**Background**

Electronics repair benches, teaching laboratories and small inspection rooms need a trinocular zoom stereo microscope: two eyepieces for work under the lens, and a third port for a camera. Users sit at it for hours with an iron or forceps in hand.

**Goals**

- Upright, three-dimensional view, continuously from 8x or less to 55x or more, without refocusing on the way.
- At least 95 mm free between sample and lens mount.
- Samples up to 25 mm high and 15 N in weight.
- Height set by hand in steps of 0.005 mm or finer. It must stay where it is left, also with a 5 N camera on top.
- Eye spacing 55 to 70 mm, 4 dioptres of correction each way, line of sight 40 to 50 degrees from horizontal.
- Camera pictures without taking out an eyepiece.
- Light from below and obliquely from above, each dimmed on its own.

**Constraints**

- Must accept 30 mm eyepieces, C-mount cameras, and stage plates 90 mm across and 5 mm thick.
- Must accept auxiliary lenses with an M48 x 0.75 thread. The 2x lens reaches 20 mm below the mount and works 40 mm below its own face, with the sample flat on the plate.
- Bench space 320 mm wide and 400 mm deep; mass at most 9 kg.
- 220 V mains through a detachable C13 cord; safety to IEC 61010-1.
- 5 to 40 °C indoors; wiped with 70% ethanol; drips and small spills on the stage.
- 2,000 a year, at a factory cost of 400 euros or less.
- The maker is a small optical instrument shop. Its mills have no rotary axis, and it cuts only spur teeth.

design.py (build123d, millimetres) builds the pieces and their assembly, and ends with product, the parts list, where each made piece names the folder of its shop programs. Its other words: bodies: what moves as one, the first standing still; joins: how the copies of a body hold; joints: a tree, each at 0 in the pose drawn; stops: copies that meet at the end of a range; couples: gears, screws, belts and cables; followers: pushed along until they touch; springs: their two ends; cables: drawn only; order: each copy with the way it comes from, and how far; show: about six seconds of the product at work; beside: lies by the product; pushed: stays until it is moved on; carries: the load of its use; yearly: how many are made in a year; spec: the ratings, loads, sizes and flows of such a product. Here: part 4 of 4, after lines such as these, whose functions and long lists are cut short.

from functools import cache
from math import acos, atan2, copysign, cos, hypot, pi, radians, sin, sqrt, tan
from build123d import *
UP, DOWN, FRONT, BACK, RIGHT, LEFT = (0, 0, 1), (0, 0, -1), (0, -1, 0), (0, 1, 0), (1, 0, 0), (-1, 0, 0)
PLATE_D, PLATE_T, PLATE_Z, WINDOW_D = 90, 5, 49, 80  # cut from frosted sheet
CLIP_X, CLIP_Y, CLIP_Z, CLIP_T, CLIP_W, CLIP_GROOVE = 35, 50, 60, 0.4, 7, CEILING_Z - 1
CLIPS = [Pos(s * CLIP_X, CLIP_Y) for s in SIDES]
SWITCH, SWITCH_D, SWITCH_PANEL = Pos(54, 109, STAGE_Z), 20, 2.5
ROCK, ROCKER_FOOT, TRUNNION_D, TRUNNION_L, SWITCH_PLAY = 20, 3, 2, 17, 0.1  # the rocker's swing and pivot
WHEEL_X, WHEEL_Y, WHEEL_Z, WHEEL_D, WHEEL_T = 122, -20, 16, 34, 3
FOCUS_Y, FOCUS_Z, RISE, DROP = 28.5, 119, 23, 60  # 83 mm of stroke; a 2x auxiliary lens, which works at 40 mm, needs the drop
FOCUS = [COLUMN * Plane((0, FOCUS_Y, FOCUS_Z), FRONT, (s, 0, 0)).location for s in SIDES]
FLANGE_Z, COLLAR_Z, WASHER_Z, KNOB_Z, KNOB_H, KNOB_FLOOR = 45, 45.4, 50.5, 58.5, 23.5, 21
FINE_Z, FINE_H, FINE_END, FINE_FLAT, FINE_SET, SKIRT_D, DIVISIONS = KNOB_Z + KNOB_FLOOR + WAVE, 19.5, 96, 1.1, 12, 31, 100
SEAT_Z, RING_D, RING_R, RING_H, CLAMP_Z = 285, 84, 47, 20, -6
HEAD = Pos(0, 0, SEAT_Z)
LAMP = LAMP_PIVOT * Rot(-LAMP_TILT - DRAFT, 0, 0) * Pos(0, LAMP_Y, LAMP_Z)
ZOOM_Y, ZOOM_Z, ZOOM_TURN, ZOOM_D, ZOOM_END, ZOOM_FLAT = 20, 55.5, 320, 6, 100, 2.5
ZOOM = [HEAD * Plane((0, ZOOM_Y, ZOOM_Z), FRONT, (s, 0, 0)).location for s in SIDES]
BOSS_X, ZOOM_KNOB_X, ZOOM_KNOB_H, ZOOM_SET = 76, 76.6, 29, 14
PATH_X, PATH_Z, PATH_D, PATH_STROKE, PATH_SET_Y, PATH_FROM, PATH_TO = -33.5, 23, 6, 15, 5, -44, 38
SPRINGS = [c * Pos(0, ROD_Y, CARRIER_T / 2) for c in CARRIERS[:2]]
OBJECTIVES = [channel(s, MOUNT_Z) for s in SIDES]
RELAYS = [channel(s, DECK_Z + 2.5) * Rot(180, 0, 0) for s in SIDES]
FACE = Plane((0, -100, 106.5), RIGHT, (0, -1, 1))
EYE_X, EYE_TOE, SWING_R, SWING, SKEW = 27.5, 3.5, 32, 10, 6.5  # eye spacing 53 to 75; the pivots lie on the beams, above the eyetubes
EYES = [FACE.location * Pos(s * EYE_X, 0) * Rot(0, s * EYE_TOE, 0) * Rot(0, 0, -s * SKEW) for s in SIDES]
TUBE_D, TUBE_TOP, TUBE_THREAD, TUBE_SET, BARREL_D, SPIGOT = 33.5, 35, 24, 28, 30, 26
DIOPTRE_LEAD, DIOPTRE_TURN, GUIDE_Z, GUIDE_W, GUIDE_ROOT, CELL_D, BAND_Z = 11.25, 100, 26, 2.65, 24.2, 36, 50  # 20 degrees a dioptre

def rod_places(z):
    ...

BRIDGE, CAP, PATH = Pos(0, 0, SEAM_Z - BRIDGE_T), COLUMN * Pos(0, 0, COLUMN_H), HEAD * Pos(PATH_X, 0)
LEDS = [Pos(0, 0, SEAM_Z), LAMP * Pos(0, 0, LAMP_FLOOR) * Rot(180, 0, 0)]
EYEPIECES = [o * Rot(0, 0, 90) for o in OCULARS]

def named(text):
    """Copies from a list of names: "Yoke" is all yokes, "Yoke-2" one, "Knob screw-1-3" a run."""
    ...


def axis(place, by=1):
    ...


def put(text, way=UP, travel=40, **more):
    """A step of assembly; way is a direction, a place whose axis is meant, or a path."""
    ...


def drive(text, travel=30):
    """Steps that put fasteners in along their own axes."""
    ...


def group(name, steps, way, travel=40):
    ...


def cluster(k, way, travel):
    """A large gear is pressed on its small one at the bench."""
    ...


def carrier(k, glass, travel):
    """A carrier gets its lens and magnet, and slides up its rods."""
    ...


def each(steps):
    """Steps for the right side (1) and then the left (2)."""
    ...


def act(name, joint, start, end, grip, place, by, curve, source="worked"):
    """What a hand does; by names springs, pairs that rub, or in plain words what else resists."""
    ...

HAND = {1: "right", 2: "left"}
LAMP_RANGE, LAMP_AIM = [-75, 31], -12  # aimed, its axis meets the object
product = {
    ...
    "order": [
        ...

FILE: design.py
        *group("carriage", [put("Slide"), put("Rack", BACK), *drive("Rack screw"), put("Arm", FRONT), *drive("Arm screw"), put("Grommet"),
                            *group("upper lamp", [put("Lamp body"), put("Lamp grommet", LAMP, 50), put("Upper LED", LEDS[1]), *drive("LED screw-3-4"), put("Lamp lens", LEDS[1]), *each(lambda k, out: [put(f"Lamp washer-{k}", out)]),
                                                  put("Lamp bracket", BACK), *drive("Lamp screw")], [(0, -3, 0), (0, 0, -70)]), *drive("Bracket screw", 15)], UP, 240), *drive("Stop pin", 26),
        *group("sleeve", [put("Pinion sleeve"), put("Fine bush-1", LEFT), put("Fine bush-2", RIGHT)], RIGHT, 140),
        *each(lambda k, out: [put(f"Focus bearing-{k}", out, 50), *drive(f"Bearing screw-{2 * k - 1}-{2 * k}"), put(f"Tension collar-{k}", out), *drive(f"Collar lock-{k}")]),
        *drive("Bearing lock"), *[put(name, RIGHT) for name in ("Tension washer", "Brake washer", "Gear disc", "Keyed washer", "Circlip", "Knob post-1-3", "Output gear")], *drive("Lay pin"),
        *cluster(1, RIGHT, 45), *group("fine", [put("Fine shaft"), put("Fine pinion", RIGHT), *cluster(2, LEFT, 180)], RIGHT, 200), *cluster(3, RIGHT, 45),
        put("Knob disc", LEFT, 50), *drive("Hub screw"), put("Knob post-4-6", LEFT),
        *each(lambda k, out: [put(f"Coarse knob-{k}", out, 45), *drive(f"Knob screw-{3 * k - 2}-{3 * k}"), put(f"Fine washer-{k}", out)]),
        put("Fine knob", RIGHT), put("Scale knob", LEFT), *drive("Fine screw"),
        *group("cap", [put("Column cap"), put("Lamp socket"), put("Socket nut", DOWN)], UP), *drive("Cap screw"), put("Lamp plug"),
        *group("head", [
            put("Head frame"), put("Camera prism", RIGHT, 50), put("Camera lens", RIGHT, 50), put("Cam gear", RIGHT, 50),
            *each(lambda k, out: [*group(f"relay {k}", [put(f"Relay cell-{k}"), put(f"Relay lens-{k}", RELAYS[k - 1])], RELAYS[k - 1]),
                                  *group(f"seat {k}", [put(f"Prism seat-{k}"), put(f"Inclining prism-{k}")], out)]), *drive("Seat screw", 12),
            *[put(f"Guide rod-{k + 1}", axis(place, -1), 20) for k, place in enumerate(rod_places(0))],  # the zoom is built in the open, and the housing goes over it
            *each(lambda k, out: [*carrier(k + 2, f"Compensator-{k}", 112), put(f"Zoom spring-{k}", axis(SPRINGS[k - 1], -1), 102), *carrier(k, f"Variator-{k}", 25)]),
            put("Yoke", BACK), put("Zoom cam", DOWN, 155), *drive("Follower"),
            {"group": "housing", "steps": [put("Lower housing"), *drive("Frame dowel")]},
            put("@housing", DOWN, 115, aside={f"Guide rod-{k + 1}": axis(place, 5) for k, place in enumerate(rod_places(0))}), *drive("Frame screw", 14),
            put("Objective mount", DOWN), *drive("Mount screw"),
            *each(lambda k, out: group(f"objective {k}", [put(f"Objective cell-{k}"), put(f"Objective-{k}", OBJECTIVES[k - 1])], axis(OBJECTIVES[k - 1], -1), 12)),
            put("Shaft gear", [(0, 0, 5), (0, 40, 0)]), put("Zoom shaft", RIGHT, 150), *drive("Gear pin"), put("Zoom washer", RIGHT, 65), *drive("Thrust washer", 65), *drive("Cross pin, Zoom stop"),
            *group("deflector", [put("Path block"), put("Deflector", RIGHT), put("Friction pad")], LEFT), put("Path rod", BACK, 90), *drive("Path screw"), *drive("Path pin", 35),
            *each(lambda k, out: [*group(f"prism {k}", [put(f"Swing gear-{k}"), *drive(f"Prism pin-{2 * k - 1}-{2 * k}"), put(f"Porro prism-{k}", EYES[k - 1]), put(f"Prism cup-{k}", EYES[k - 1]),
                                                        *drive(f"Cup washer-{2 * k - 1}-{2 * k}, Cup screw-{2 * k - 1}-{2 * k}")], EYES[k - 1]),
                                  *[put(f"{name}-{k}", [axis(EYES[k - 1], -6), (40 * out[0], 0, 0)]) for name in ("Swing washer", "Swing shim", "Pivot ring")],
                                  put(f"Eyetube-{k}", EYES[k - 1]), put(f"Cover post-{2 * k - 1}-{2 * k}", out)]),
            put("Photo tube"), put("Boot", UP, 50), put("Right cover", RIGHT, 110), put("Left cover", LEFT, 110), *drive("Cover washer, Cover screw"), put("Surround", FACE.location, 45), *drive("Surround screw"),
            *each(lambda k, out: [put(f"Zoom knob-{k}", out)]), *drive("Zoom screw"), put("Path sleeve", BACK), put("Path knob", BACK, 45),
            *each(lambda k, out: group(f"eyepiece {k}", [put(f"Dioptre cell-{k}"), put(f"Field lens-{k}", EYES[k - 1]), put(f"Eye lens-{k}", EYES[k - 1]), put(f"Drag ring-{k}", axis(EYES[k - 1], -1)), put(f"Eyecup-{k}", EYES[k - 1]),
                                                        put(f"Eyepiece barrel-{k}", axis(EYES[k - 1], -1)), *drive(f"Guide screw-{k}")], EYES[k - 1])),
            *drive("Tube screw", 8), put("Focus sleeve"), put("Port tube", UP, 60), *drive("Key screw, Lift screw, Lock screw"), put("Port collar"), *drive("Centring screw"), put("Dust cap"), put("Port clamp", BACK),
        ], UP, 125), put("Head clamp", FRONT), put("Camera adapter"),
    ],
    "beside": named("Camera adapter"),
    "carries": [{"on": named("Stage plate"), "newtons": 20}, {"on": named("Port collar"), "newtons": 6}],
    "spec": {
        "size": [None, 280, None], "grams": 8000, "volts": 220, "watts": 10, "range_c": [5, 40],
        "mates": [["Camera adapter-1", "C-mount male"], ["Objective mount-1", "M48x0.75"]], "wetted": named("Stage plate"), "meets": ["water", "ethanol"],
        "work": [{"drive": "coarse", "by": "hand", "out": "carriage", "travel": RISE + DROP, "newtons": 30}],
        "acts": [
            act("key press", "rocker", 0, ROCK, "Rocker", SWITCH * Pos(0, -6, 4), ["Plunger spring", "Plunger, Contact blade"], [(0, 3.9), (7, 3.2), (10, 0.8), (13, -1.2), (ROCK, -1.8)]),
            act("dim a lamp", "right dimmer", -140, 140, "Dimmer wheel-1", Pos(WHEEL_X + WHEEL_D / 2, WHEEL_Y, WHEEL_Z), ["grease"], [(-140, 10), (140, 10)], "usual value"),
            act("swing a clip", "right clip", 0, 70, "Clip screw-1", CLIPS[0] * Pos(4.5, 0, CLIP_Z + 6), ["Clip blade-1, Stage plate", "the blade's preload"], [(0, 8), (70, 6)]),
            act("lift", "plate", 0, 10, "Stage plate", Pos(0, PLATE_D / 2, PLATE_Z + PLATE_T - 1), ["weight"], [(0, 0.8), (10, 0.8)]),
            act("loosen the head clamp", "clamp", 0, 360, "Head clamp", HEAD * Pos(4, -RING_R - 12, CLAMP_Z), ["Head clamp, Lower housing", "the thread's preload"], [(0, 200), (30, 10), (360, 10)], "usual value"),
            act("tilt the lamp", "lamp", 0, LAMP_AIM, "Lamp body", LAMP * Pos(0, 20, 12), ["Lamp washer-1, Lamp bracket", "Lamp washer-2, Lamp bracket"], [(0, 6), (LAMP_AIM, 6)]),
            act("set the eye spacing", "right eye", -SWING, SWING, "Eyetube-1", HEAD * EYES[0] * Pos(0, TUBE_D / 2, 20),
                [pair for k in HAND for pair in (f"Swing washer-{k}, Swing shim-{k}", f"Swing gear-{k}, Head frame")], [(-SWING, 8), (SWING, 8)]),
            act("coarse focus", "coarse", 400, 0, "Coarse knob-1", FOCUS[0] * Pos(26.5, 0, KNOB_Z + 12), ["Brake washer, Gear disc", "Keyed washer, Gear disc", "the preload that the collar sets"], [(400, 620), (0, 620)]),
            act("fine focus", "fine", 0, 360, "Fine knob", FOCUS[0] * Pos(12, 0, FINE_Z + 14), [f"Fine washer-{k}, Coarse knob-{k}" for k in HAND], [(0, 8), (360, 8)]),
            act("zoom", "zoom", 0, ZOOM_TURN, "Zoom knob-1", ZOOM[0] * Pos(0, 18.5, ZOOM_KNOB_X + 18), ["Zoom washer, Thrust washer", "grease"], [(0, 90), (ZOOM_TURN, 90)]),
            act("set a dioptre", "right dioptre", 0, DIOPTRE_TURN, "Eyecup-1", EYEPIECES[0] * Pos(20, 0, 60), ["Drag ring-1, Eyepiece barrel-1"], [(0, 220), (DIOPTRE_TURN, 220)]),
            act("switch to the camera", "path", 0, PATH_STROKE, "Path knob", PATH * Pos(3.5, PATH_TO + 36, PATH_Z), ["Friction pad, Head frame"], [(0, 4), (PATH_STROKE, 4)]),
        ],
    },
    "show": [{"move": {"rocker": ROCK}, "seconds": 0.5}, {"light": True, "seconds": 0.3}, {"move": {"right eye": SWING}, "seconds": 0.7}, {"move": {"coarse": 450}, "seconds": 1.4},
             {"move": {"coarse": 70, "lamp": LAMP_AIM}, "seconds": 1}, {"move": {"zoom": ZOOM_TURN}, "seconds": 1.4}, {"move": {"fine": 360}, "seconds": 0.8}, {"move": {"path": PATH_STROKE}, "seconds": 0.5}],
}
